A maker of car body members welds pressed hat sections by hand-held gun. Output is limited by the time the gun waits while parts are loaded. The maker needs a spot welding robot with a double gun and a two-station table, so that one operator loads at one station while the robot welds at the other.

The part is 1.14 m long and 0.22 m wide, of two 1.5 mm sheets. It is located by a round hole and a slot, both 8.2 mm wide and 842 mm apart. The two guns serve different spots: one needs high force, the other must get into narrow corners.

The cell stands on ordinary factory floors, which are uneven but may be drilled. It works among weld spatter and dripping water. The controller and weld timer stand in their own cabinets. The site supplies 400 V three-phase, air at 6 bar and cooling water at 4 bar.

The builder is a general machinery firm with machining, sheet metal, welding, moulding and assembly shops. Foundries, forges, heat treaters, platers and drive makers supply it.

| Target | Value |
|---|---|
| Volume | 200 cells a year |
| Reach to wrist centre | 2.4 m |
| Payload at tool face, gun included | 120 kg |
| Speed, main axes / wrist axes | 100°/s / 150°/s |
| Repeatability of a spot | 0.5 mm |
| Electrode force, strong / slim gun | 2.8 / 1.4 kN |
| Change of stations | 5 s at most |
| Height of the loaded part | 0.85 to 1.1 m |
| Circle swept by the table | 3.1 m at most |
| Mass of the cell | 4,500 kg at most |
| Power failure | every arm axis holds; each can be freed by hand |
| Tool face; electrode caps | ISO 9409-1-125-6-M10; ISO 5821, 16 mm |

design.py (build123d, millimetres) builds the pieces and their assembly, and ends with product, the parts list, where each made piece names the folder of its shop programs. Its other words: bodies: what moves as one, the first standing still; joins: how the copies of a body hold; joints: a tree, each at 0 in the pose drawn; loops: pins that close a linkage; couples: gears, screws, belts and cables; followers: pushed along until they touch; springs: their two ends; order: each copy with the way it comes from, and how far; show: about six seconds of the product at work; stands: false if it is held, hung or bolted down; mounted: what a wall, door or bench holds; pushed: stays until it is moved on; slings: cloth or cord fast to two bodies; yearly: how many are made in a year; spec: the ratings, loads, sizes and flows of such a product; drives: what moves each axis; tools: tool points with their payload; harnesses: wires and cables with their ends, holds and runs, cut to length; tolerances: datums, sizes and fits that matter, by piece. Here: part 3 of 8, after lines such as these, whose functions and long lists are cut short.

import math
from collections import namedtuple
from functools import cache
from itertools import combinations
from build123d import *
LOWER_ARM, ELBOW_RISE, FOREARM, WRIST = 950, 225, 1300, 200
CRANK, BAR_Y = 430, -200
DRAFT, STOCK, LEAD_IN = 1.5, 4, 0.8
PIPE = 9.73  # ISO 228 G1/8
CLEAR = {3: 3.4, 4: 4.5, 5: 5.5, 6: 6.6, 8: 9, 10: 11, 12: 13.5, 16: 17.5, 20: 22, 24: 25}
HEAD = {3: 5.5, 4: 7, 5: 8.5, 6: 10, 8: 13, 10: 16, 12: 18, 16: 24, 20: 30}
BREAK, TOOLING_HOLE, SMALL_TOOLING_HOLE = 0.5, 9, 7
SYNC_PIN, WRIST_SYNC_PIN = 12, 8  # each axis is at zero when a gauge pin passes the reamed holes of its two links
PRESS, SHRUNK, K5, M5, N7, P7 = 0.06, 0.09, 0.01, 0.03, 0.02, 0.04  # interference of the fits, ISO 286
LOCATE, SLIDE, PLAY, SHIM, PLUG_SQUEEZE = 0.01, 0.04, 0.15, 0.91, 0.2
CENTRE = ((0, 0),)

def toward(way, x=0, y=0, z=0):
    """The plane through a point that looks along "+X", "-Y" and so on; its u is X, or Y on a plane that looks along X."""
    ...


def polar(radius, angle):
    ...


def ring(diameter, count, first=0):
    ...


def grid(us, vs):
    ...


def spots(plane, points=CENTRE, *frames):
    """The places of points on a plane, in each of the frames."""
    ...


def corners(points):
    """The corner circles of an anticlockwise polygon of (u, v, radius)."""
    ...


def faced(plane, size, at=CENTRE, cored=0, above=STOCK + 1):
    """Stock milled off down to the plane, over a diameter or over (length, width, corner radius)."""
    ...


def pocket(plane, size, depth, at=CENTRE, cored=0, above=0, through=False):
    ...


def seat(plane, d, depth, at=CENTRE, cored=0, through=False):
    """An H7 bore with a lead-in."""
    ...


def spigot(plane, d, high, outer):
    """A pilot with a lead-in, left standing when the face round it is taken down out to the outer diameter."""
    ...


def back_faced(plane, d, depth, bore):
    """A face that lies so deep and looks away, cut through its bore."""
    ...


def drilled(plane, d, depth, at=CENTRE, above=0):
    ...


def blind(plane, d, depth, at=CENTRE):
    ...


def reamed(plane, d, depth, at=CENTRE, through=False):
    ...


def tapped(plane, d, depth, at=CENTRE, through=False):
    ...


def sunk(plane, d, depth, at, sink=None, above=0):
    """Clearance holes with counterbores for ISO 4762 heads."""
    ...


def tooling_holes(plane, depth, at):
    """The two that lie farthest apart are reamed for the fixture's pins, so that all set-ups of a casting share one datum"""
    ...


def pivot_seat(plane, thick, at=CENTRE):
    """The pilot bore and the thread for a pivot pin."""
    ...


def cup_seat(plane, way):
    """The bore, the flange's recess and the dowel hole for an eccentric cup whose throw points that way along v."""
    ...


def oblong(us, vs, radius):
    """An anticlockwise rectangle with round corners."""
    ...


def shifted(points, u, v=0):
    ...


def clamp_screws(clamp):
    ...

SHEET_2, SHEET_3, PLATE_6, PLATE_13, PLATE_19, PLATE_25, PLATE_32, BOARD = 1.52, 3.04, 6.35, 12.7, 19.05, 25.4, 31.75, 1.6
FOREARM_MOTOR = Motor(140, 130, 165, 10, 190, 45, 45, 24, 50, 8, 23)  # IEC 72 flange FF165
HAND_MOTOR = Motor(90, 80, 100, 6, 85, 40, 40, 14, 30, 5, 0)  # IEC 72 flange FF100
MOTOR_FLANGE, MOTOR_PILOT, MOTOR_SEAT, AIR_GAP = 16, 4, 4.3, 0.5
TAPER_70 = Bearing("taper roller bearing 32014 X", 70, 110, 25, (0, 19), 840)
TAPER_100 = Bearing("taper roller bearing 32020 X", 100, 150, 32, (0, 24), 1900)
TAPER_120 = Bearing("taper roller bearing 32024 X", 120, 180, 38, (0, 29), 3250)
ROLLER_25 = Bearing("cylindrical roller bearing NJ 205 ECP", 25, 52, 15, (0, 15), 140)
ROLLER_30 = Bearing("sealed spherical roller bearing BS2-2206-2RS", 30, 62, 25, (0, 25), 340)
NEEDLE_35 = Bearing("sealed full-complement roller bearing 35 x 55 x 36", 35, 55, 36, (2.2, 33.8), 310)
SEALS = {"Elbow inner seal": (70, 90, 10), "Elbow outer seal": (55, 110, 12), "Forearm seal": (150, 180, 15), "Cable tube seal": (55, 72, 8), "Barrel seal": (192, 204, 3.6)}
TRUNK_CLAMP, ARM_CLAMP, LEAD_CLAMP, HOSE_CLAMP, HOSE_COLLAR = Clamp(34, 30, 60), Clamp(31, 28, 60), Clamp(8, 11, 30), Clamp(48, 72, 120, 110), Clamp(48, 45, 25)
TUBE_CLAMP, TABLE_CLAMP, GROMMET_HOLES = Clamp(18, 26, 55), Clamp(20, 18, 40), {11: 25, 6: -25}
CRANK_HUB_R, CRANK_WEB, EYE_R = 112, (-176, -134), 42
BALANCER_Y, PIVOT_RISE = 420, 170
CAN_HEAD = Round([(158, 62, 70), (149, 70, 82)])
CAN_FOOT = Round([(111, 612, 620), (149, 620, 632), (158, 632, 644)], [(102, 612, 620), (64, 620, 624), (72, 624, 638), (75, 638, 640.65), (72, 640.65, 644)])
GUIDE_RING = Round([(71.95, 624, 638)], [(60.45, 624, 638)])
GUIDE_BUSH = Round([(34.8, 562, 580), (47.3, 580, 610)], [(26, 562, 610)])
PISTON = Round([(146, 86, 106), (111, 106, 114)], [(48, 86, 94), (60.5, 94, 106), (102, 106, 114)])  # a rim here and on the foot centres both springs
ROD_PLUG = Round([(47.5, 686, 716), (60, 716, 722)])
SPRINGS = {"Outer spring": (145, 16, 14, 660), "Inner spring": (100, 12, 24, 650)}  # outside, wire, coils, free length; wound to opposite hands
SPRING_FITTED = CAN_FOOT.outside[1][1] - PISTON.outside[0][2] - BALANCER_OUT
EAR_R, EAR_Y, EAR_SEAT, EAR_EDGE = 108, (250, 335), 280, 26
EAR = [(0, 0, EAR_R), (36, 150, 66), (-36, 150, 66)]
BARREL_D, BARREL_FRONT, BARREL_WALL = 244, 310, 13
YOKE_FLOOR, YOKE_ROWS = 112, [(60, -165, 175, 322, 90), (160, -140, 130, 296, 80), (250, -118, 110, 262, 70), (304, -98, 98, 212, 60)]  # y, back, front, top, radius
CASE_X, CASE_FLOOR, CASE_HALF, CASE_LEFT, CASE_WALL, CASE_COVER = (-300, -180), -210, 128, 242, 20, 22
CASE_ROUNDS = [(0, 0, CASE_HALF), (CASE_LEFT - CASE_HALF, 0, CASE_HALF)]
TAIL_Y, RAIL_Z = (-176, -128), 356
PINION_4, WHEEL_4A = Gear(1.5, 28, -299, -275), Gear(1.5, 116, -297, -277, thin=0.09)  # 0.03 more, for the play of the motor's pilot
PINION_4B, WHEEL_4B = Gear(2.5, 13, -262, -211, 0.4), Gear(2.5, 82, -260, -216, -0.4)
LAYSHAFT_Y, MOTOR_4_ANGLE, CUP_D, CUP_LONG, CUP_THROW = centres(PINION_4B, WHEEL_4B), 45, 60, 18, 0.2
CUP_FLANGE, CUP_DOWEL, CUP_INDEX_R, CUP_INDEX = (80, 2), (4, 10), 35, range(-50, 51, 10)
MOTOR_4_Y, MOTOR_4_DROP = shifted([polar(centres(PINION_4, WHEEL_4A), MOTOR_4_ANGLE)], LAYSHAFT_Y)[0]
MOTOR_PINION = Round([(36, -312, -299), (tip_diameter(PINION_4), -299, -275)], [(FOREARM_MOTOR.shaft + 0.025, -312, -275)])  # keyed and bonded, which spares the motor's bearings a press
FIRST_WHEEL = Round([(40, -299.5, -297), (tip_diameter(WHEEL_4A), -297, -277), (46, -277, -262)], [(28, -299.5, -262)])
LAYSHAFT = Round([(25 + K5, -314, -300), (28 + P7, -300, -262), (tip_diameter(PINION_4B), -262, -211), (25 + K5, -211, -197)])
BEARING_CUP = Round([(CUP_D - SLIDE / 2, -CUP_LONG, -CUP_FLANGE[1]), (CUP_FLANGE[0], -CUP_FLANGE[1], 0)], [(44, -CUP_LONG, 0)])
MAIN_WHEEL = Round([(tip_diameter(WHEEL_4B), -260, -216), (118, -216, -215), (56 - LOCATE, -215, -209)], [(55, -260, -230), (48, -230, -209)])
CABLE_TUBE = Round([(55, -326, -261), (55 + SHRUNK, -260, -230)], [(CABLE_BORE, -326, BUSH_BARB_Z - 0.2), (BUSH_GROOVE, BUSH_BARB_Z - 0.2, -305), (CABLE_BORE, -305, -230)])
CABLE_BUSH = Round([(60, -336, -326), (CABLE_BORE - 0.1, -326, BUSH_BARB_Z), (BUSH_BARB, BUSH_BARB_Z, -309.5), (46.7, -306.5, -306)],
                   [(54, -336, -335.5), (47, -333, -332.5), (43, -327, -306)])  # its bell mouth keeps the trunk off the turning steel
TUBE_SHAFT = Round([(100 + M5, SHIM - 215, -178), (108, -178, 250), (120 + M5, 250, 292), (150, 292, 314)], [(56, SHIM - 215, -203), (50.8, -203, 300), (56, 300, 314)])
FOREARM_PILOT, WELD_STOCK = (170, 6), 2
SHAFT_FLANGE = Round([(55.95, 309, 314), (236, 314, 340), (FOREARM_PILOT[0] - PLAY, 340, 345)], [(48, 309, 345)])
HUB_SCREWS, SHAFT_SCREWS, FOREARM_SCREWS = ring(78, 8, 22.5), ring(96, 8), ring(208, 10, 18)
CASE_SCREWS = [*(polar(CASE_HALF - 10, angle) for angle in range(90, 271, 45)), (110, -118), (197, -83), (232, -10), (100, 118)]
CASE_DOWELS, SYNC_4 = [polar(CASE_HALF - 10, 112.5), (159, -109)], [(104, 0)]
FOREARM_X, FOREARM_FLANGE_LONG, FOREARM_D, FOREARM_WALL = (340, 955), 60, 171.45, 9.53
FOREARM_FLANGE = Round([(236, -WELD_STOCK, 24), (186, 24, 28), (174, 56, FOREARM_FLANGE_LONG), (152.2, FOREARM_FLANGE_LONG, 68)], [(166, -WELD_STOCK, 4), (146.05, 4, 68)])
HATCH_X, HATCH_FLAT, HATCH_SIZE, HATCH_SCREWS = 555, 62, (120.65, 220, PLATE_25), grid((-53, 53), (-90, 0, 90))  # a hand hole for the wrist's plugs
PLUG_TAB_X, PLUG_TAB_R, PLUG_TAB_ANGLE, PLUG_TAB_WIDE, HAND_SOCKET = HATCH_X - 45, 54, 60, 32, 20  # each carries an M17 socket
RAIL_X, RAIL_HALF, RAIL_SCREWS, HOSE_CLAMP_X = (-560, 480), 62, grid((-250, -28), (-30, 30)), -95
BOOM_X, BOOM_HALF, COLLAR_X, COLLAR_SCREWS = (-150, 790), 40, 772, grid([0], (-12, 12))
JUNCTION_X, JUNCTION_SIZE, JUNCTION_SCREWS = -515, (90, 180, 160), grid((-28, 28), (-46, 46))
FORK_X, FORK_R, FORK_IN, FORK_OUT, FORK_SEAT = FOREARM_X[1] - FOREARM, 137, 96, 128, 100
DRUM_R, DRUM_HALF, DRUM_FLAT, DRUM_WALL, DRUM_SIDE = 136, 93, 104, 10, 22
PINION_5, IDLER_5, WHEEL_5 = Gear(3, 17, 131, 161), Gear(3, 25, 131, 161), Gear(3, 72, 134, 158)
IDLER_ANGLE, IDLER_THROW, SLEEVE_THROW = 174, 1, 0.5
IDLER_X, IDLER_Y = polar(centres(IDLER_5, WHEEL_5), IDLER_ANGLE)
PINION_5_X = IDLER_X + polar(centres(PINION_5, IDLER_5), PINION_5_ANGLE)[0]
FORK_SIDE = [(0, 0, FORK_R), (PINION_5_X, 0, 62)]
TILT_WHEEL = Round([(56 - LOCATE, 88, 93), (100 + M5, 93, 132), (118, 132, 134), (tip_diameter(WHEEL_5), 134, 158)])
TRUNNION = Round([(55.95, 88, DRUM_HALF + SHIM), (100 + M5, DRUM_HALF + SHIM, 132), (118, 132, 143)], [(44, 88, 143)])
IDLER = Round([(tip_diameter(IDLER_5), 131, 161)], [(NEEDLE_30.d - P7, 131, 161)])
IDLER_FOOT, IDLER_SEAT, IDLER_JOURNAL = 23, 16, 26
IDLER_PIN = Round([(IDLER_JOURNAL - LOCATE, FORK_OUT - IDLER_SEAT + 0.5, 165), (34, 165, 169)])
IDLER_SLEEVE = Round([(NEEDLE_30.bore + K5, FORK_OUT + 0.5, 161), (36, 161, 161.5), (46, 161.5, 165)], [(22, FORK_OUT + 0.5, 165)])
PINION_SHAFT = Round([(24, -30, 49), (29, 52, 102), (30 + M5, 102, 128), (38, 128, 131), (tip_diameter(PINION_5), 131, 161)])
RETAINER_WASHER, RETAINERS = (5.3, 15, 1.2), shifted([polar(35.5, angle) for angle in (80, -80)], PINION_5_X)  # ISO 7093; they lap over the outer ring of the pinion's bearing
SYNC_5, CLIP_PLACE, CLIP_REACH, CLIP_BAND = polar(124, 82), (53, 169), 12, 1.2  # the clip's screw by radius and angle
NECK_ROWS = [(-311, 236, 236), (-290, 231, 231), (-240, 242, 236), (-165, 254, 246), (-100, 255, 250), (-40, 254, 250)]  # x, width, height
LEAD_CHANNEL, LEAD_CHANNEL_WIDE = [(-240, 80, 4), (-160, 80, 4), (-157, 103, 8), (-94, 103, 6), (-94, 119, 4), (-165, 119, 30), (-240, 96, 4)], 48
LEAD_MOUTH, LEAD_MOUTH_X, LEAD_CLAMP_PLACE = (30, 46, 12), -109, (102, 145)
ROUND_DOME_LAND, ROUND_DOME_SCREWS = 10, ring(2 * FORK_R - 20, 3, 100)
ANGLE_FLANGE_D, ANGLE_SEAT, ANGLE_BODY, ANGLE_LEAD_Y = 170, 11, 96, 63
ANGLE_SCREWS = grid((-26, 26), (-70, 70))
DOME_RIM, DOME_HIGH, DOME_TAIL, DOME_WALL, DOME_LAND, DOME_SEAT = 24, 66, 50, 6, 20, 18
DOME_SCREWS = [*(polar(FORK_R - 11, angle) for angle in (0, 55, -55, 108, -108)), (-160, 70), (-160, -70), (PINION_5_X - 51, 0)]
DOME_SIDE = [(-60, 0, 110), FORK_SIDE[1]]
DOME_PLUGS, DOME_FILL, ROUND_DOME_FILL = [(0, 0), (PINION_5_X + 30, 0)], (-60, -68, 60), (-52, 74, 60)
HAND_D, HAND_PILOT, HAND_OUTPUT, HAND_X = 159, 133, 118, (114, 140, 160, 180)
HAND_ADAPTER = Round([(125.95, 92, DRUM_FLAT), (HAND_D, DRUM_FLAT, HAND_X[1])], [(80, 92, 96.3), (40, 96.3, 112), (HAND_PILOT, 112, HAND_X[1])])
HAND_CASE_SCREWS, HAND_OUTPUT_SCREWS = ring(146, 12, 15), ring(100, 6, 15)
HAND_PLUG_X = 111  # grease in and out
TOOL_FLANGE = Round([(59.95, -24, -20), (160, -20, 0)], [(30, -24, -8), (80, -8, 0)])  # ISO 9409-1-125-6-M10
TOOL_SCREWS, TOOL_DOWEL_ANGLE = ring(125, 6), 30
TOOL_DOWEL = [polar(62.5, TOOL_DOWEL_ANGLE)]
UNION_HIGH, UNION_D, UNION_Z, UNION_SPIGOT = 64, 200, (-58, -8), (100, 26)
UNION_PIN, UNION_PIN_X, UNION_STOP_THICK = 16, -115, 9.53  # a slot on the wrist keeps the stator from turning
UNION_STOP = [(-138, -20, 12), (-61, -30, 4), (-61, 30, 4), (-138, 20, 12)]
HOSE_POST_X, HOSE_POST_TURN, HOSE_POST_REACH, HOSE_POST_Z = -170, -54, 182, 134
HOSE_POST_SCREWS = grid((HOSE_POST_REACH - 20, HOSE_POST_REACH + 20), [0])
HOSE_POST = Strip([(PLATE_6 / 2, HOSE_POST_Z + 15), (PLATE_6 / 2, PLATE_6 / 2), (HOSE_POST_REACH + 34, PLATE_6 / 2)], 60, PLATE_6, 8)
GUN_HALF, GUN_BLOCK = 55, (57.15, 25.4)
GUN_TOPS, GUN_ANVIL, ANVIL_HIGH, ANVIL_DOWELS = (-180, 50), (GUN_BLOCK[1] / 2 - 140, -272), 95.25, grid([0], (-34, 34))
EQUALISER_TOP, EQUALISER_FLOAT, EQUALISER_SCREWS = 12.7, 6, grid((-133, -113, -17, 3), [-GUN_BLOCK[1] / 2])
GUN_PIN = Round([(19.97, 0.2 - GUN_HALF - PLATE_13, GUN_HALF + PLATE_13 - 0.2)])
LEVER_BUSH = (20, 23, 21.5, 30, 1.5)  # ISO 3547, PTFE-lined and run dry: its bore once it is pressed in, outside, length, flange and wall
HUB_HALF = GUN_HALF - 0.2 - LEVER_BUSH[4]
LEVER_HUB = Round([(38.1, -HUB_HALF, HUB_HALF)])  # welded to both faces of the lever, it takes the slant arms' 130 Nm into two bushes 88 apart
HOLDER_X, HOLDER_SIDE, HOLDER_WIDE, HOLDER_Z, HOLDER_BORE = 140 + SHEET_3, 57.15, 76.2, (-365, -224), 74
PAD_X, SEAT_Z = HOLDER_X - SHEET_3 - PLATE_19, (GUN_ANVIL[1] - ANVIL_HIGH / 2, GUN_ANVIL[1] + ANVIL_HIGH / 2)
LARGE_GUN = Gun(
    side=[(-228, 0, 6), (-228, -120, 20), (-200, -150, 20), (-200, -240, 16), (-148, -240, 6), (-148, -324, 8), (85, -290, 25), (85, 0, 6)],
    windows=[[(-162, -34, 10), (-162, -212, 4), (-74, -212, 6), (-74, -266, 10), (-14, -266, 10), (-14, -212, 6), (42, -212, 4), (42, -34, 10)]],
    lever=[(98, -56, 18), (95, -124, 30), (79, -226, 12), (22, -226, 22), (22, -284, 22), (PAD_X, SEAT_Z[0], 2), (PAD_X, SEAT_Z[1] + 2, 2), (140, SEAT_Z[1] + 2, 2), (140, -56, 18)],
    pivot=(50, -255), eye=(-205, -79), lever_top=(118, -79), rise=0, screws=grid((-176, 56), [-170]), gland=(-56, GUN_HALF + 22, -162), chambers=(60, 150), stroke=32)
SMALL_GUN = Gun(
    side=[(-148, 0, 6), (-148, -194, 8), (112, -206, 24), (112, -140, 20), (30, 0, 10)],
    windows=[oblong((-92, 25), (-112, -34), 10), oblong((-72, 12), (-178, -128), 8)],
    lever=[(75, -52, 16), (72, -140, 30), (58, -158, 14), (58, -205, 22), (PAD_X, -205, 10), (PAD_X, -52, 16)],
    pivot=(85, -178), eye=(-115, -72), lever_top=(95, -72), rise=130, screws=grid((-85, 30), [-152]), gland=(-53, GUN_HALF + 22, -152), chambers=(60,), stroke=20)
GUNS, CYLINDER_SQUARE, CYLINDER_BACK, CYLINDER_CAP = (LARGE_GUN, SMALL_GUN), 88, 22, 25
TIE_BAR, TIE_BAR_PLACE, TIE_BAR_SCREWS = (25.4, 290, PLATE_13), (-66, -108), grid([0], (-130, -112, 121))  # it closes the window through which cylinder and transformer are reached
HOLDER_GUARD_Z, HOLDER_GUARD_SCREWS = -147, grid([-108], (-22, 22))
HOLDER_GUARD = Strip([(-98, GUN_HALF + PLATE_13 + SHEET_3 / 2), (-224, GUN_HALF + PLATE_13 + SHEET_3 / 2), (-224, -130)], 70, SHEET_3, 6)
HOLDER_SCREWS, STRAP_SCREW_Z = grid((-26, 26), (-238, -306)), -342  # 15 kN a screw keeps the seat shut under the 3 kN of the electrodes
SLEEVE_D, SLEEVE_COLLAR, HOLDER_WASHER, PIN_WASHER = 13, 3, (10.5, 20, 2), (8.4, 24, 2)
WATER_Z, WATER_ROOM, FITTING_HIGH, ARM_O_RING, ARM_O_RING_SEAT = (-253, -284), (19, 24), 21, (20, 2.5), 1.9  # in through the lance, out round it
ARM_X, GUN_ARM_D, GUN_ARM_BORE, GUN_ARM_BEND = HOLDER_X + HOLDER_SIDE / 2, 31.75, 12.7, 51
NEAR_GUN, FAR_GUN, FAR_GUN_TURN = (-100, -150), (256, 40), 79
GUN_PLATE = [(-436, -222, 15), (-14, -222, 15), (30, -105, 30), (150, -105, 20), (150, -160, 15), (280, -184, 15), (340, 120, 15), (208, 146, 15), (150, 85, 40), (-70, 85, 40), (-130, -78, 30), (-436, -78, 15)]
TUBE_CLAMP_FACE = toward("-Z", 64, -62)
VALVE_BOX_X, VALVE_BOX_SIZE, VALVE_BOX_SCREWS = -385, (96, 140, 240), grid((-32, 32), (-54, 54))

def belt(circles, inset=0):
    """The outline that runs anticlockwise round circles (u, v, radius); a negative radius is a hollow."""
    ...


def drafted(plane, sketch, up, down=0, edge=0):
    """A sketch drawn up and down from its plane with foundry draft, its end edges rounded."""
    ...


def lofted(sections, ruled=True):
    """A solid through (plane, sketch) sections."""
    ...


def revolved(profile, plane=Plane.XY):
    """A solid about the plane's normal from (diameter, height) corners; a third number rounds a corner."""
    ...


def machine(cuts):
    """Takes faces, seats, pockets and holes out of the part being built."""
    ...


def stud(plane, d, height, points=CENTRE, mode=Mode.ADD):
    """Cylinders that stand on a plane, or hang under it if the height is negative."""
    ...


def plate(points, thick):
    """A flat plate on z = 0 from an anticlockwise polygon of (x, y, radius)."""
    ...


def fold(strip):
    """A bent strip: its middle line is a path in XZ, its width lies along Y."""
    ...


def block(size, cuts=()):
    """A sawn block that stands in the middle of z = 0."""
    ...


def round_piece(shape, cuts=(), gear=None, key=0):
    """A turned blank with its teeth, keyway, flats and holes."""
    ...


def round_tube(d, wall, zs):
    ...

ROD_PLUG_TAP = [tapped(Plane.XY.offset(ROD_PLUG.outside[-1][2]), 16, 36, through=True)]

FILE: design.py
def make_can_foot():
    return round_piece(CAN_FOOT)


def make_guide_ring():
    return round_piece(GUIDE_RING)


def make_guide_bush():
    return round_piece(GUIDE_BUSH)


def make_piston():
    return round_piece(PISTON)


def make_rod_plug():
    return round_piece(ROD_PLUG, ROD_PLUG_TAP)


EYE_NECK = LOWER_ARM - PIVOT_RISE - ROD_PLUG.outside[-1][2]
EYE_SEAT, ROD_EYE_TAP = [seat(Plane.XY.offset(PLATE_32), NEEDLE_35.d - P7, PLATE_32, through=True)], [tapped(toward("+X", EYE_NECK, 0, PLATE_32 / 2), 16, 19)]


def eye_blank(neck, half):
    with BuildPart() as part:
        plate([(-half, -half, half - 1), (neck, -half, 2), (neck, half, 2), (-half, half, half - 1)], PLATE_32)
    return part.part


def make_can_eye():
    with BuildPart() as part:
        add(eye_blank(CAN_HEAD.outside[0][1], EYE_R + 14))
        machine(EYE_SEAT)
    return part.part


def make_rod_eye():
    with BuildPart() as part:
        add(eye_blank(EYE_NECK, EYE_R))
        machine(EYE_SEAT + ROD_EYE_TAP)
    return part.part


def make_outer_spring():
    return round_tube(*SPRINGS["Outer spring"][:2], (0, SPRING_FITTED))


def make_inner_spring():
    return round_tube(*SPRINGS["Inner spring"][:2], (0, SPRING_FITTED))


# ---------------------------------------------------------------- Upper arm
EAR_FACES, TAIL_FACE = [toward("+Y", y=EAR_Y[1]), toward("-Y", y=-EAR_Y[1])], toward("-Y", -CRANK, TAIL_Y[0])
NOSE_FACE, CASE_FACE, CASE_FLOOR_FACE = toward("+X", BARREL_FRONT, 0, ELBOW_RISE), toward("-X", CASE_X[0], 0, ELBOW_RISE), toward("-X", CASE_FLOOR - 1, 0, ELBOW_RISE)
RAIL_FACE, KEEL_FACE = toward("+Z", z=RAIL_Z), toward("-Z", -255, 40, ELBOW_RISE - CASE_HALF)
EAR_TOOLING, YOKE_TOOLING = ring(154, 6), grid((-255, 255), (140, 200))
*CUP_SEAT, CUP_DOWEL_HOLE = cup_seat(CASE_FLOOR_FACE, 1)
UPPER_ARM_JIG = [*(cut for face, side in zip(EAR_FACES, (1, -1)) for cut in tooling_holes(face.offset(-3), 82, [(x, -side * z) for x, z in EAR_TOOLING])),
                 *(cut for way, side in (("+X", 1), ("-X", -1)) for cut in tooling_holes(toward(way, side * 132), 50, [(y, side * z) for y, z in YOKE_TOOLING])),
                 tapped(RAIL_FACE, 8, 12, RAIL_SCREWS), tapped(KEEL_FACE, 6, 12, clamp_screws(ARM_CLAMP))]
UPPER_ARM_CUTS = [
    *[cut for face in EAR_FACES for cut in (faced(face, 132, cored=54), seat(face, TAPER_70.d - P7, EAR_Y[1] - EAR_SEAT, cored=80), seat(face.offset(EAR_SEAT - EAR_Y[1]), 90, 14, cored=80))],
    faced(TAIL_FACE, 96), *pivot_seat(TAIL_FACE, 51),
    faced(NOSE_FACE, BARREL_D + 20, cored=160), seat(NOSE_FACE, TAPER_120.d - P7, 56, cored=160), reamed(NOSE_FACE, WRIST_SYNC_PIN, 12, SYNC_4),
    faced(CASE_FACE, 2 * CASE_HALF + 8, cored=2 * CASE_HALF - 80), faced(CASE_FACE, (CASE_LEFT + 40, 2 * CASE_HALF + 16, 25), [(CASE_LEFT / 2 - 10, 0)]), tapped(CASE_FACE, 8, 16, CASE_SCREWS),
    seat(CASE_FLOOR_FACE, TAPER_100.d - P7, 28, cored=134), *CUP_SEAT, reamed(CASE_FACE, 8, 12, CASE_DOWELS)]


def gear_case(inset=0):
    """The outline of the gear case about axis 4, with u to the left and v down."""
    return belt([*CASE_ROUNDS, (CASE_LEFT - 28, CASE_HALF - 28, 28)], inset)


def yoke(rows, inset=0):
    return lofted([(Plane.XZ.offset(y), belt(corners([(back, YOKE_FLOOR, 22), (front, YOKE_FLOOR, 22), (front, top, radius), (back, top, radius)]), inset)) for y, back, front, top, radius in rows], ruled=False)


@cache
def upper_arm_casting():
    axis, front, room = toward("+X", z=ELBOW_RISE), BARREL_FRONT + STOCK, BARREL_D - 2 * BARREL_WALL
    with BuildPart() as wing:
        add(yoke(YOKE_ROWS))
        add(drafted(Plane.XZ.offset(EAR_Y[0] + 16), belt(EAR), EAR_Y[1] - EAR_Y[0] - 19, edge=EAR_EDGE))
        add(drafted(Plane.XZ.offset(EAR_Y[0] + 16), belt(EAR), 0, 16, 14))
        add(revolved([(0, STOCK), (124, STOCK), (128, -8), (0, -8)], EAR_FACES[1]))
        stud(EAR_FACES[1].offset(STOCK), 82, -100, mode=Mode.SUBTRACT)
    hollow = yoke([*YOKE_ROWS[:3], (285, -108, 104, 236, 56)], BARREL_WALL)
    with BuildPart() as part:
        add(revolved([(0, CASE_FLOOR), (BARREL_D, CASE_FLOOR), (BARREL_D, 170), (BARREL_D - 8, 230), (BARREL_D - 8, front), (0, front)], axis))
        with BuildPart() as case:
            extrude(CASE_FACE.offset(STOCK) * gear_case(), CASE_X[1] - CASE_X[0] + STOCK, dir=(1, 0, 0))
            fillet(case.faces().sort_by(Axis.X)[-1].edges(), 22)
        add([wing.part, wing.part.mirror(Plane.XZ)])
        add(drafted(Plane.XZ.offset(20 - TAIL_Y[1]), belt([(-CRANK, 0, EYE_R), (-125, 152, 36), (-140, 215, 36)]), TAIL_Y[1] - TAIL_Y[0] - 23, 22, 15))
        extrude(Plane.XZ.offset(60) * belt([(-262, 125, 22), (-150, 170, 22), (-215, 160, 20)]), 75, dir=(0, -1, 0))
        add(revolved([(0, STOCK), (64, STOCK), (70, -14), (0, -14)], TAIL_FACE))
        add(drafted(RAIL_FACE.offset(-20), belt(corners(oblong((-275, -15), (-46, 46), 16))), 20))
        add(revolved([(0, CASE_FLOOR - 5), (138, CASE_FLOOR - 5), (138, -168), (room, -160, 12), (room - 8, 228, 12), (166, 244), (166, front + 1), (0, front + 1)], axis), mode=Mode.SUBTRACT)
        extrude(CASE_FLOOR_FACE * gear_case(CASE_WALL), 100, dir=(-1, 0, 0), mode=Mode.SUBTRACT)
        add([hollow, hollow.mirror(Plane.XZ)], mode=Mode.SUBTRACT)
    return part.part


def make_upper_arm():
    with BuildPart() as part:
        add(upper_arm_casting())
        machine([*UPPER_ARM_JIG, *UPPER_ARM_CUTS, CUP_DOWEL_HOLE])
    return part.part


CASE_COVER_FACE, MOTOR_4_FACE = Plane.XY.offset(CASE_COVER), Plane((MOTOR_4_Y, MOTOR_4_DROP, CASE_COVER), x_dir=(*polar(1, MOTOR_4_ANGLE), 0))
OIL_PLUGS = [(120, -85), (40, 92)]
CASE_COVER_SIDE = [*CASE_ROUNDS, *((*at, 18) for at in shifted(ring(FOREARM_MOTOR.circle, 4)[:2], MOTOR_4_Y, MOTOR_4_DROP))]
CASE_COVER_CUTS = [
    *[faced(face, (470, 350, 40), [(84, side * 24)]) for face, side in ((toward("-Z"), -1), (CASE_COVER_FACE, 1))],
    *cup_seat(toward("-Z"), -1), reamed(toward("-Z"), 8, 13, [(u, -v) for u, v in CASE_DOWELS]),
    seat(CASE_COVER_FACE, 72, 9), pocket(CASE_COVER_FACE, 60, CASE_COVER, through=True),
    seat(MOTOR_4_FACE, FOREARM_MOTOR.spigot, MOTOR_SEAT), pocket(MOTOR_4_FACE, 50, CASE_COVER, through=True)]
CASE_COVER_JIG = [drilled(CASE_COVER_FACE, CLEAR[8], CASE_COVER, CASE_SCREWS), tapped(MOTOR_4_FACE, 10, CASE_COVER, ring(FOREARM_MOTOR.circle, 4, 45), True),
                  tapped(CASE_COVER_FACE, PIPE, CASE_COVER, OIL_PLUGS, True)]


def case_cover_casting():
    return drafted(Plane.XY.offset(-STOCK), belt(CASE_COVER_SIDE), CASE_COVER + 2 * STOCK)


def make_case_cover():
    with BuildPart() as part:
        add(case_cover_casting())
        machine(CASE_COVER_CUTS + CASE_COVER_JIG)
    return part.part


LAYSHAFT_KEY, PINION_KEY = (8, 7, 32), (8, 7, 50)  # DIN 6885 A
LAYSHAFT_KEY_FACE, PINION_KEY_FACE = toward("+X", 10, 0, -281), toward("+X", 8, 0, 2)
LAYSHAFT_CUTS = [faced(LAYSHAFT_KEY_FACE, (8, LAYSHAFT_KEY[2], 4), above=4.5)]
CUP_CUTS = [seat(Plane.XY, ROLLER_25.d - N7, ROLLER_25.wide + 0.1, [(CUP_THROW, 0)], cored=40)]  # the two give the layshaft 0.2 of end play
CUP_HOLES = [drilled(Plane.XY, CUP_DOWEL[0] + 0.1, CUP_FLANGE[1], [polar(CUP_INDEX_R, angle) for angle in CUP_INDEX])]
MAIN_WHEEL_HOLES = [drilled(toward("-Z", z=WHEEL_4B.start), CLEAR[10], 45, HUB_SCREWS)]
TUBE_SHAFT_TAPS = [tapped(toward("-Z", z=TUBE_SHAFT.bore[0][1]), 10, 24, HUB_SCREWS), tapped(Plane.XY.offset(TUBE_SHAFT.bore[-1][2]), 12, 22, SHAFT_SCREWS)]
SHAFT_FLANGE_HOLES = [drilled(Plane.XY.offset(FOREARM_X[0] + 5), CLEAR[12], 31, SHAFT_SCREWS), tapped(Plane.XY.offset(FOREARM_X[0]), 12, 26, FOREARM_SCREWS, True),
                      reamed(Plane.XY.offset(FOREARM_X[0]), WRIST_SYNC_PIN, 26, SYNC_4, True)]
FOREARM_TOOLING = [hole(toward("-Z", z=-WELD_STOCK), d, WELD_STOCK + depth, ring(208, 5, 36)) for hole, d, depth in ((blind, 12, 5), (drilled, SMALL_TOOLING_HOLE, 24))]
FOREARM_FLANGE_CUTS = [faced(toward("-Z"), 260, cored=160, above=WELD_STOCK), seat(toward("-Z"), *FOREARM_PILOT, cored=140)]
FOREARM_FLANGE_HOLES = [drilled(toward("-Z"), CLEAR[12], 24, FOREARM_SCREWS), drilled(toward("-Z"), CLEAR[WRIST_SYNC_PIN], 24, SYNC_4)]
HATCH_FACE = toward("+X", HATCH_FLAT, 0, HATCH_X)
HAND_HOLE, HAND_HOLE_TAPS = [pocket(HATCH_FACE, (FOREARM_D, HATCH_SIZE[1] + 0.4, 10), 0, above=FOREARM_D / 2 - HATCH_FLAT)], [tapped(HATCH_FACE, 5, 12, HATCH_SCREWS, True)]
HATCH_HOLES, *HATCH_CUTS = sunk(Plane.XY.offset(HATCH_SIZE[2]), 5, HATCH_SIZE[2], HATCH_SCREWS)


def make_motor_pinion():
    return round_piece(MOTOR_PINION, gear=PINION_4, key=FOREARM_MOTOR.key)


def make_first_wheel():
    return round_piece(FIRST_WHEEL, gear=WHEEL_4A, key=LAYSHAFT_KEY[0])


def make_layshaft():
    return round_piece(LAYSHAFT, LAYSHAFT_CUTS, PINION_4B)


def make_bearing_cup():
    return round_piece(BEARING_CUP, CUP_CUTS + CUP_HOLES)


def make_main_wheel():
    return round_piece(MAIN_WHEEL, MAIN_WHEEL_HOLES, WHEEL_4B)


def make_preload_shim():
    """Its thickness is chosen at assembly to set a pair of taper roller bearings."""
    with BuildPart() as part:
        stud(Plane.XY, 98, SHIM)
        machine([drilled(Plane.XY.offset(SHIM), 57, SHIM), drilled(Plane.XY.offset(SHIM), CLEAR[10], SHIM, HUB_SCREWS)])
    return part.part


def make_cable_tube():
    return round_piece(CABLE_TUBE)


def make_cable_bush():
    return round_piece(CABLE_BUSH)


def make_tube_shaft():
    return round_piece(TUBE_SHAFT, TUBE_SHAFT_TAPS)


def make_shaft_flange():
    return round_piece(SHAFT_FLANGE, SHAFT_FLANGE_HOLES)


def make_forearm_flange():
    sinks, holes = FOREARM_TOOLING
    with BuildPart() as part:
        add(round_piece(FOREARM_FLANGE, [holes]))
        machine([sinks, *FOREARM_FLANGE_CUTS, *FOREARM_FLANGE_HOLES])
    return part.part


def forearm_blank():
    return round_tube(FOREARM_D, FOREARM_WALL, (FOREARM_X[0] + FOREARM_FLANGE_LONG, FOREARM_X[1] - FOREARM_FLANGE_LONG))


def make_forearm_tube():
    with BuildPart() as part:
        add(forearm_blank())
        machine(HAND_HOLE + HAND_HOLE_TAPS)
    return part.part


def make_plug_tab():
    with BuildPart() as part:
        with BuildSketch():
            with Locations((PLUG_TAB_WIDE / 2, 0)):
                SlotCenterToCenter(PLUG_TAB_WIDE, PLUG_TAB_WIDE)
            with Locations((-PLUG_TAB_R, 0)):
                Circle(FOREARM_D / 2 - FOREARM_WALL, mode=Mode.INTERSECT)
            Circle(HAND_SOCKET / 2, mode=Mode.SUBTRACT)
        extrude(amount=SHEET_3)
    return part.part


def make_forearm_hatch():
    return block(HATCH_SIZE, [HATCH_HOLES, *HATCH_CUTS])


HOSE_CLAMP_FACE = toward("+Z", HOSE_CLAMP_X, 0, PLATE_6)
HOSE_RAIL_TAPS = [tapped(HOSE_CLAMP_FACE, 6, PLATE_6, clamp_screws(HOSE_CLAMP), True)]
BOOM_HOLES = [drilled(Plane.XY.offset(PLATE_13), CLEAR[6], PLATE_13, shifted(clamp_screws(HOSE_CLAMP), HOSE_CLAMP_X) + shifted(COLLAR_SCREWS, COLLAR_X))]


def make_hose_boom():
    with BuildPart() as part:
        plate(oblong(BOOM_X, (-BOOM_HALF, BOOM_HALF), 8), PLATE_13)
        machine(BOOM_HOLES)
    return part.part


def make_hose_rail():
    with BuildPart() as part:
        plate(oblong(RAIL_X, (-RAIL_HALF, RAIL_HALF), 12), PLATE_6)
        top = Plane.XY.offset(PLATE_6)
        machine([drilled(top, CLEAR[8], PLATE_6, RAIL_SCREWS + shifted(JUNCTION_SCREWS, JUNCTION_X)), pocket(top, (64, 74, 8), PLATE_6, [(JUNCTION_X, 0)]), *HOSE_RAIL_TAPS])
    return part.part


# ---------------------------------------------------------------- Wrist
FORK_FACE, CABLE_SIDE, GEAR_SIDE = toward("-X", FORK_X), toward("+Y", y=FORK_OUT), toward("-Y", y=-FORK_OUT)
IDLER_FACE, SEAL_LAND = toward("-Y", IDLER_X - IDLER_THROW, -FORK_OUT, IDLER_Y - SLEEVE_THROW), SEALS["Barrel seal"][1] + 6
LEAD_CLAMP_FACE = Plane(CABLE_SIDE.location * Pos(*polar(*LEAD_CLAMP_PLACE), -2.5) * Rot(0, 0, LEAD_CLAMP_PLACE[1] + 90))

FORK_TOOLING, NECK_TOOLING = ring(176, 4, 45), grid((-42, 0, 42), (-42, 42))
FORK_RIM_TOOLING = [drilled(face, SMALL_TOOLING_HOLE, 38, [polar(FORK_R - 10, angle) for angle in (28, -28, 120, -120)]) for face in (CABLE_SIDE, GEAR_SIDE)]  # under the covers
FORK_JIG = [*(cut for face, side in ((CABLE_SIDE, -1), (GEAR_SIDE, 1)) for cut in tooling_holes(face.offset(STOCK), 42, [(x, side * z) for x, z in FORK_TOOLING])),
            *tooling_holes(toward("+X", -125), 30, NECK_TOOLING)]
FORK_SEAL_FACES = [back_faced(face, SEAL_LAND + 6, FORK_OUT - FORK_IN, 134) for face in (CABLE_SIDE, GEAR_SIDE)]
LEAD_CLAMP_SEAT = [pocket(LEAD_CLAMP_FACE.offset(2.5), 50, 2.5), tapped(LEAD_CLAMP_FACE, 6, 12, clamp_screws(LEAD_CLAMP))]
FORK_CUTS = [
    faced(CABLE_SIDE, 2 * FORK_R + 10, cored=214), faced(GEAR_SIDE, 2 * FORK_R + 30, cored=214), faced(GEAR_SIDE, (190, 280, 20), [(-187, 0)]),
    *[seat(face.offset(-2), TAPER_100.d - P7, FORK_OUT - FORK_SEAT - 2, cored=134) for face in (CABLE_SIDE, GEAR_SIDE)],
    tapped(CABLE_SIDE, 5, 14, ROUND_DOME_SCREWS), tapped(GEAR_SIDE, 6, 14, DOME_SCREWS), pocket(CABLE_SIDE, LEAD_MOUTH, 14, [(LEAD_MOUTH_X, 0)]),
    seat(GEAR_SIDE, ROLLER_30.d - N7, ROLLER_30.wide, [(PINION_5_X, 0)]), pocket(GEAR_SIDE, 54, 36, [(PINION_5_X, 0)], through=True), tapped(GEAR_SIDE, 5, 12, RETAINERS),
    seat(IDLER_FACE, IDLER_FOOT, IDLER_SEAT), tapped(IDLER_FACE.offset(-IDLER_SEAT), 12, 18),
    reamed(CABLE_SIDE, WRIST_SYNC_PIN, FORK_OUT - FORK_IN + 1, [SYNC_5], True),
    faced(FORK_FACE, 260, cored=100), seat(FORK_FACE, ANGLE_FLANGE_D, ANGLE_SEAT, cored=100), tapped(FORK_FACE, 12, 24, FOREARM_SCREWS),
    tapped(FORK_FACE.offset(-ANGLE_SEAT), 8, 16, ANGLE_SCREWS)]


@cache
def fork_casting():
    axis, back = toward("+X"), FORK_X - STOCK
    sweep_out = corners([(0, 250, 5), (-238, 250, 5), (-122, 48, 5), (-122, -48, 5), (-238, -250, 5), (0, -250, 5)])
    with BuildPart() as neck:
        for x, wide, high in NECK_ROWS:
            with BuildSketch(axis.offset(x)):
                Ellipse(wide / 2 - 0.5, high / 2 - 1)
        loft()
    with BuildPart() as part:
        stud(axis.offset(back), NECK_ROWS[0][1], NECK_ROWS[0][0] - back)
        add(neck.part)
        add(drafted(Plane.XZ, belt(FORK_SIDE, -3), FORK_OUT + STOCK))
        add(revolved([(0, -FORK_OUT), (2 * FORK_R + 6, -FORK_OUT), (2 * FORK_R - 1, STOCK), (0, STOCK)], CABLE_SIDE))
        stud(Plane.XZ.offset(-FORK_IN), 2 * FORK_R + 8, 2 * FORK_IN, mode=Mode.SUBTRACT)
        extrude(Plane.XZ * belt(sweep_out), FORK_IN, both=True, mode=Mode.SUBTRACT)
        for face in (CABLE_SIDE, GEAR_SIDE):
            stud(face.offset(FORK_IN - FORK_OUT), SEAL_LAND, 1 - STOCK)
            add(revolved([(0, STOCK + 1), (224, STOCK + 1), (218, -2), (138, -2), (138, -50), (0, -50)], face), mode=Mode.SUBTRACT)
        with BuildPart(mode=Mode.SUBTRACT):
            extrude(Plane.XZ * belt(corners([(FORK_X + 38, -100, 10), (-176, -100, 10), (-153, -56, 10), (-153, 56, 10), (-176, 100, 10), (FORK_X + 38, 100, 10)])), FORK_IN + 2, both=True)
            add(revolved([(0, FORK_X), (196, FORK_X), (226, -120), (0, -120)], axis), mode=Mode.INTERSECT)
            extrude(axis.offset(back) * belt(corners(oblong((-54, 78), (-54, 54), 14))), 50, dir=(1, 0, 0))
        extrude(belt(corners(LEAD_CHANNEL)), LEAD_CHANNEL_WIDE / 2, both=True, mode=Mode.SUBTRACT)
    return part.part


def make_wrist_fork():
    with BuildPart() as part:
        add(fork_casting())
        machine(FORK_JIG + FORK_RIM_TOOLING + FORK_SEAL_FACES + LEAD_CLAMP_SEAT + FORK_CUTS)
    return part.part


DRUM_FACE, DRUM_SIDES = toward("+X", DRUM_FLAT), [toward("+Y", y=DRUM_HALF), toward("-Y", y=-DRUM_HALF)]
DRUM_TOOLING, DRUM_BACK_TOOLING = ring(152, 4, 45), ring(104, 4, 45)
DRUM_JIG = [*(cut for face, side in zip(DRUM_SIDES, (-1, 1)) for cut in tooling_holes(face, DRUM_SIDE + 1, [(x, side * z) for x, z in DRUM_TOOLING])),
            drilled(toward("-X", -DRUM_R), SMALL_TOOLING_HOLE, 20, DRUM_BACK_TOOLING)]
DRUM_CUTS = [
    *[cut for face in DRUM_SIDES for cut in (faced(face, 140, cored=44), faced(face, 2 * DRUM_R + 10, cored=172), seat(face, 56, DRUM_SIDE, cored=44, through=True), tapped(face, 10, DRUM_SIDE, HUB_SCREWS, True))],
    faced(DRUM_FACE, (230, 220, 25)), seat(DRUM_FACE, 126, 26, cored=114, through=True), tapped(DRUM_FACE, 6, 16, HAND_CASE_SCREWS),
    reamed(DRUM_SIDES[0], WRIST_SYNC_PIN, 10, [SYNC_5])]


@cache
def tilt_housing_casting():
    half, room = DRUM_HALF + STOCK, DRUM_HALF - DRUM_SIDE
    side = [(48, half), (122, half), (128, half - 6), (178, half - 6), (184, half), (2 * DRUM_R - 4, half)]
    with BuildPart() as part:
        add(revolved([*side, (2 * DRUM_R, 0), *[(d, -y) for d, y in side[::-1]]], Plane.XZ))
        split(bisect_by=DRUM_FACE.offset(STOCK), keep=Keep.BOTTOM)
        with BuildPart(mode=Mode.SUBTRACT):
            add(revolved([(0, -room), (2 * (DRUM_R - DRUM_WALL), -room, 8), (2 * (DRUM_R - DRUM_WALL), room, 8), (0, room)], Plane.XZ))
            split(bisect_by=DRUM_FACE.offset(-25), keep=Keep.BOTTOM)
            stud(DRUM_FACE.offset(STOCK), 118, -40)
    return part.part


def make_tilt_housing():
    with BuildPart() as part:
        add(tilt_housing_casting())
        machine(DRUM_JIG + DRUM_CUTS)
    return part.part


DOME_PLUG_FACES, DOME_FILL_FACE = [toward("+Z", *at, z) for at, z in zip(DOME_PLUGS, (DOME_HIGH, DOME_TAIL))], toward("+Z", *DOME_FILL)
DOME_JIG, DOME_FILL_TAP = [tapped(face, PIPE, DOME_WALL + 3, through=True) for face in DOME_PLUG_FACES], [tapped(DOME_FILL_FACE, PIPE, 15, through=True)]
DOME_CUTS = [faced(toward("-Z"), 2 * FORK_R + 30, cored=220), *[faced(toward("-Z"), (230, 130, 20), [(-165, side * 80)]) for side in (1, -1)], faced(toward("-Z"), (70, 200, 20), [(-255, 0)]),
             *sunk(Plane.XY.offset(DOME_SEAT), 6, DOME_SEAT, DOME_SCREWS, 0, above=32)]


def dome(radius, low, rim, top):
    with BuildPart() as part:
        with BuildSketch(Plane.XZ):
            with BuildLine():
                Polyline((12, top), (0, top), (0, low), (radius + 0.7, low), (radius, rim))
                Spline((radius, rim), (0.74 * radius, rim + 0.7 * (top - rim)), (12, top), tangents=((-0.05, 1), (-1, 0)))
            make_face()
        revolve(axis=Axis.Z)
    return part.part


def wrist_cover_room():
    with BuildPart() as part:
        add(dome(FORK_R - DOME_LAND, -STOCK - 1, DOME_RIM + 4, DOME_HIGH - DOME_WALL - 2))
        add(drafted(Plane.XY.offset(-STOCK - 1), belt(DOME_SIDE, DOME_LAND), DOME_TAIL - DOME_WALL + STOCK, edge=5))
    return part.part


@cache
def wrist_cover_casting():
    with BuildPart() as part:
        add(dome(FORK_R - 1, -STOCK, DOME_RIM, DOME_HIGH))
        add(drafted(Plane.XY.offset(-STOCK), belt(DOME_SIDE), DOME_TAIL + STOCK, edge=14))
        add(revolved([(0, 0), (20, 0, 1.5), (23, -14), (0, -14)], DOME_FILL_FACE))
        add(wrist_cover_room(), mode=Mode.SUBTRACT)
    return part.part


def make_wrist_cover():
    with BuildPart() as part:
        add(wrist_cover_casting())
        machine(DOME_JIG + DOME_FILL_TAP + DOME_CUTS)
    return part.part


ROUND_DOME_PLUG_FACES = [DOME_PLUG_FACES[0], toward("+Z", *ROUND_DOME_FILL)]
ROUND_DOME_JIG = [tapped(face, PIPE, deep, through=True) for face, deep in zip(ROUND_DOME_PLUG_FACES, (DOME_WALL + 3, 15))]
ROUND_DOME_CUTS = [faced(toward("-Z"), 2 * FORK_R + 30, cored=220), *sunk(Plane.XY.offset(DOME_SEAT - 5), 5, DOME_SEAT - 5, ROUND_DOME_SCREWS, 0, above=37)]


def wrist_dome_room():
    with BuildPart() as part:
        add(dome(FORK_R - ROUND_DOME_LAND - 1, -STOCK - 1, DOME_RIM - 2, DOME_HIGH - DOME_WALL - 2))
        for place in ROUND_DOME_SCREWS:
            add(revolved([(0, -STOCK - 1), (16, -STOCK - 1), (20, DOME_TAIL), (0, DOME_TAIL)], toward("+Z", *place)), mode=Mode.SUBTRACT)
    return part.part


@cache
def wrist_dome_casting():
    with BuildPart() as part:
        add(dome(FORK_R - 1, -STOCK, DOME_RIM, DOME_HIGH))
        add(wrist_dome_room(), mode=Mode.SUBTRACT)
        add(revolved([(0, 0), (20, 0, 1.5), (23, -12), (0, -12)], ROUND_DOME_PLUG_FACES[1]))
    return part.part


def make_wrist_dome():
    with BuildPart() as part:
        add(wrist_dome_casting())
        machine(ROUND_DOME_JIG + ROUND_DOME_CUTS)
    return part.part


TILT_WHEEL_HOLES, TRUNNION_HOLES = ([drilled(Plane.XY.offset(shape.outside[-1][2]), CLEAR[10], shape.outside[-1][2] - DRUM_HALF, HUB_SCREWS)] for shape in (TILT_WHEEL, TRUNNION))
CLIP_FACE = Plane((*polar(*CLIP_PLACE), TRUNNION.outside[-1][2]), x_dir=(*polar(1, CLIP_PLACE[1]), 0))
TRUNNION_HOLES.append(tapped(CLIP_FACE, 4, 11, through=True))
PINION_SHAFT_CUTS = [faced(PINION_KEY_FACE, (8, PINION_KEY[2], 4), above=4.5)]
IDLER_HEAD, IDLER_TOE = toward("+Z", -IDLER_THROW, 0, IDLER_PIN.outside[-1][2]), toward("-Z", -IDLER_THROW, 0, IDLER_PIN.outside[0][1])
IDLER_PIN_HOLE, IDLER_PIN_SINK = sunk(IDLER_HEAD, 12, IDLER_HEAD.origin.Z - IDLER_TOE.origin.Z, CENTRE, 12)
IDLER_PIN_CUTS = [IDLER_PIN_SINK, pocket(IDLER_HEAD, (40, 14, 6.5), 4.5, grid([IDLER_THROW], (-22, 22))), spigot(IDLER_TOE, IDLER_FOOT - LOCATE, IDLER_SEAT, 36)]  # with flats for a spanner of 30
(_, IDLER_SLEEVE_LOW, IDLER_SLEEVE_TOP), = IDLER_SLEEVE.bore
IDLER_SLEEVE_BORE = [seat(toward("-Z", z=IDLER_SLEEVE_LOW), IDLER_JOURNAL, IDLER_SLEEVE_TOP - IDLER_SLEEVE_LOW, [(0, SLEEVE_THROW)], cored=20, through=True)]
IDLER_SLEEVE_HOLES = [drilled(Plane.XY.offset(IDLER_SLEEVE_TOP), 3, 4, ring(40, 2))]  # for a pin spanner
HAND_MOTOR_FACE = toward("-Z", z=HAND_ADAPTER.outside[0][1])
HAND_PLUG_FACES = [toward(way, side * HAND_D / 2, 0, HAND_PLUG_X) for way, side in (("+X", 1), ("-X", -1))]
HAND_ADAPTER_HOLES = [drilled(Plane.XY.offset(HAND_X[1]), CLEAR[6], HAND_X[1] - DRUM_FLAT, HAND_CASE_SCREWS), tapped(HAND_MOTOR_FACE, 6, 12, ring(HAND_MOTOR.circle, 4, 45)),
                      *(cut for face in HAND_PLUG_FACES for cut in (tapped(face, PIPE, 12, through=True), drilled(face, 8.8, 62))), reamed(toward("+Y", 0, HAND_D / 2, HAND_X[1] - 12), WRIST_SYNC_PIN, 7)]
TOOL_FLANGE_JIG = [tapped(Plane.XY, 10, 20, TOOL_SCREWS, True), reamed(Plane.XY, 10, 12, TOOL_DOWEL), reamed(toward("+Y", 0, TOOL_FLANGE.outside[1][0] / 2, -10), WRIST_SYNC_PIN, 8)]
TOOL_FLANGE_CUTS = sunk(Plane.XY, 10, 20, HAND_OUTPUT_SCREWS)


def make_tilt_wheel():
    return round_piece(TILT_WHEEL, TILT_WHEEL_HOLES, WHEEL_5)


def make_trunnion():
    return round_piece(TRUNNION, TRUNNION_HOLES)


def make_idler():
    return round_piece(IDLER, gear=IDLER_5)


def make_idler_pin():
    return round_piece(IDLER_PIN, [*IDLER_PIN_CUTS, IDLER_PIN_HOLE])


def make_idler_sleeve():
    return round_piece(IDLER_SLEEVE, IDLER_SLEEVE_BORE + IDLER_SLEEVE_HOLES)


def make_pinion_shaft():
    return round_piece(PINION_SHAFT, PINION_SHAFT_CUTS, PINION_5)


def make_hand_adapter():
    return round_piece(HAND_ADAPTER, HAND_ADAPTER_HOLES)


def make_tool_flange():
    return round_piece(TOOL_FLANGE, TOOL_FLANGE_JIG + TOOL_FLANGE_CUTS)


# ---------------------------------------------------------------- Gun
GUN_PLACES = [Pos(*place, -PLATE_19 - EQUALISER_TOP) * Rot(0, 0, turn) for place, turn in ((NEAR_GUN, 0), (FAR_GUN, FAR_GUN_TURN))]
GUN_TOP_SCREWS, GUN_TOP_DOWELS = grid(GUN_TOPS, (-24, 24)), grid(GUN_TOPS, [0])
GUN_PLATE_FACE, HOSE_POST_FACE = Plane.XY.offset(PLATE_19), Plane((0, 0, HOSE_POST_Z), x_dir=(0, 0, 1), z_dir=(-1, 0, 0))


def over_guns(points):
    return [tuple(at.position)[:2] for at in spots(Plane.XY, points, *GUN_PLACES)]


def side_screws(gun):
    return [*EQUALISER_SCREWS, *shifted([GUN_ANVIL], 0, gun.rise), *gun.screws]


def side_pins(gun):
    return [gun.pivot, gun.eye]


def side_dowels(gun):
    return shifted(ANVIL_DOWELS, GUN_ANVIL[0], GUN_ANVIL[1] + gun.rise)


# The screws' heads lie below the plate's top, which turns under the union's stator.
(GUN_TOP_HOLES, GUN_TOP_SINKS), (VALVE_BOX_HOLES, VALVE_BOX_SINKS) = (
    sunk(GUN_PLATE_FACE, d, PLATE_19, at) for d, at in ((10, over_guns(GUN_TOP_SCREWS)), (8, shifted(VALVE_BOX_SCREWS, VALVE_BOX_X, NEAR_GUN[1]))))
GUN_PLATE_JIG = [reamed(GUN_PLATE_FACE, 10, PLATE_19, [(u, -v) for u, v in TOOL_DOWEL] + over_guns(GUN_TOP_DOWELS), True), drilled(GUN_PLATE_FACE, CLEAR[10], PLATE_19, TOOL_SCREWS),
                 GUN_TOP_HOLES, VALVE_BOX_HOLES, tapped(TUBE_CLAMP_FACE, 6, PLATE_19, clamp_screws(TUBE_CLAMP), True)]
GUN_PLATE_CUTS = [GUN_TOP_SINKS, VALVE_BOX_SINKS, seat(GUN_PLATE_FACE, UNION_SPIGOT[0], 8, cored=UNION_SPIGOT[0] - 8)]
HOSE_POST_HOLES = [drilled(Plane.XY.offset(PLATE_6), CLEAR[8], PLATE_6, HOSE_POST_SCREWS), drilled(HOSE_POST_FACE, CLEAR[6], PLATE_6, COLLAR_SCREWS)]
UNION_STOP_SCREWS = HAND_CASE_SCREWS[5:7]
UNION_STOP_HOLES = [drilled(Plane.XY.offset(UNION_STOP_THICK), CLEAR[6], UNION_STOP_THICK, UNION_STOP_SCREWS)]


def make_union_stop():
    with BuildPart() as part:
        plate(UNION_STOP, UNION_STOP_THICK)
        machine([pocket(Plane.XY.offset(UNION_STOP_THICK), (UNION_PIN + 8, UNION_PIN + 0.4, UNION_PIN), UNION_STOP_THICK, [(UNION_PIN_X, 0)]), *UNION_STOP_HOLES])
    return part.part


def make_hose_post():
    with BuildPart() as part:
        fold(HOSE_POST)
        machine(HOSE_POST_HOLES)
    return part.part


def gun_plate_blank():
    with BuildPart() as part:
        plate(GUN_PLATE, PLATE_19)
        stud(Plane.XY, UNION_SPIGOT[0] - 6, PLATE_19, mode=Mode.SUBTRACT)
    return part.part


def make_gun_plate():
    with BuildPart() as part:
        add(gun_plate_blank())
        machine(GUN_PLATE_JIG + GUN_PLATE_CUTS)
    return part.part


def gun_side_holes(gun, d, taps):
    top = Plane.XY.offset(PLATE_13)
    return [drilled(top, CLEAR[8], PLATE_13, side_screws(gun)), reamed(top, 20, PLATE_13, side_pins(gun), True), reamed(top, 10, PLATE_13, side_dowels(gun), True), tapped(top, d, PLATE_13, taps, True)]


GUN_SIDE_JIG = gun_side_holes(LARGE_GUN, 8, shifted([(v, u) for u, v in TIE_BAR_SCREWS], *TIE_BAR_PLACE))
SMALL_SIDE_JIG = gun_side_holes(SMALL_GUN, 6, shifted(HOLDER_GUARD_SCREWS, 0, HOLDER_GUARD_Z))
TIE_BAR_HOLES = [drilled(Plane.XY.offset(TIE_BAR[2]), CLEAR[8], TIE_BAR[2], TIE_BAR_SCREWS)]
HOLDER_GUARD_FACE = Plane.XY.offset(GUN_HALF + PLATE_13 + SHEET_3)
HOLDER_GUARD_HOLES = [drilled(HOLDER_GUARD_FACE, CLEAR[6], SHEET_3, HOLDER_GUARD_SCREWS),
                      drilled(HOLDER_GUARD_FACE, HEAD[8] + 3, SHEET_3, [(GUN_ANVIL[0], HOLDER_GUARD_Z - GUN_ANVIL[1] - SMALL_GUN.rise)])]


def gun_side(gun, holes):
    with BuildPart() as part:
        plate(gun.side, PLATE_13)
        for window in gun.windows:
            extrude(belt(corners(window)), PLATE_13, dir=(0, 0, 1), mode=Mode.SUBTRACT)
        machine(holes)
    return part.part


def make_gun_side():
    return gun_side(LARGE_GUN, GUN_SIDE_JIG)


def make_small_gun_side():
    return gun_side(SMALL_GUN, SMALL_SIDE_JIG)


def make_tie_bar():
    return block(TIE_BAR, TIE_BAR_HOLES)


def make_holder_guard():
    """It keeps the hoses off the small gun's live holder."""
    with BuildPart() as part:
        fold(HOLDER_GUARD)
        machine(HOLDER_GUARD_HOLES)
    return part.part


ANVIL_JIG = [*[cut for way, side in (("+Y", 1), ("-Y", -1)) for face in [toward(way, y=side * GUN_HALF)] for cut in (tapped(face, 8, 20), reamed(face, 10, 18, ANVIL_DOWELS))],
             tapped(toward("+X", GUN_BLOCK[1] / 2), 10, GUN_BLOCK[1], shifted(HOLDER_SCREWS, 0, -GUN_ANVIL[1]), True)]
LEVER_PAD = HOLDER_WIDE, ANVIL_HIGH, PLATE_19
LEVER_PAD_TAPS = [tapped(Plane.XY.offset(PLATE_19), 10, PLATE_19, shifted(HOLDER_SCREWS, 0, -GUN_ANVIL[1]), True)]


def make_anvil():
    with BuildPart() as part:
        Box(GUN_BLOCK[1], 2 * GUN_HALF, ANVIL_HIGH)
        machine(ANVIL_JIG)
    return part.part


def make_lever_pad():
    return block(LEVER_PAD, LEVER_PAD_TAPS)


GUN_PIN_TAPS = [tapped(toward(way, z=side * GUN_PIN.outside[0][2]), 8, 16) for way, side in (("+Z", 1), ("-Z", -1))]
LEVER_HUB_BORE = [reamed(Plane.XY.offset(HUB_HALF), LEVER_BUSH[1], 2 * HUB_HALF, through=True)]
LEVER_CUTS, SMALL_LEVER_CUTS = ([seat(Plane.XY.offset(PLATE_19), 16.05, PLATE_19, [gun.lever_top], through=True)] for gun in GUNS)


def make_gun_pin():
    return round_piece(GUN_PIN, GUN_PIN_TAPS)


def make_lever_hub():
    return round_piece(LEVER_HUB, LEVER_HUB_BORE)


def gun_lever(gun, cuts):
    with BuildPart() as part:
        plate(gun.lever, PLATE_19)
        stud(Plane.XY, LEVER_HUB.outside[0][0] + 0.2, PLATE_19, [gun.pivot], Mode.SUBTRACT)
        machine(cuts)
    return part.part


def make_gun_lever():
    return gun_lever(LARGE_GUN, LEVER_CUTS)


def make_small_gun_lever():
    return gun_lever(SMALL_GUN, SMALL_LEVER_CUTS)


def make_insulator():
    with BuildPart() as part:
        plate(oblong((-HOLDER_WIDE / 2, HOLDER_WIDE / 2), SEAT_Z, 3), SHEET_3)
        stud(Plane.XY, SLEEVE_D + 0.5, SHEET_3, HOLDER_SCREWS, Mode.SUBTRACT)
    return part.part


HOLDER_FACE, HOLDER_BACK = toward("+X", HOLDER_X + HOLDER_SIDE), toward("-X", HOLDER_X, 0, STRAP_SCREW_Z)
HOLDER_END, WATER_FACES = toward("-Z", ARM_X, 0, HOLDER_Z[0]), [toward("+Y", ARM_X, HOLDER_WIDE / 2, z) for z in WATER_Z]
LANCE_FACE = HOLDER_END.offset(-HOLDER_BORE - WATER_ROOM[1])
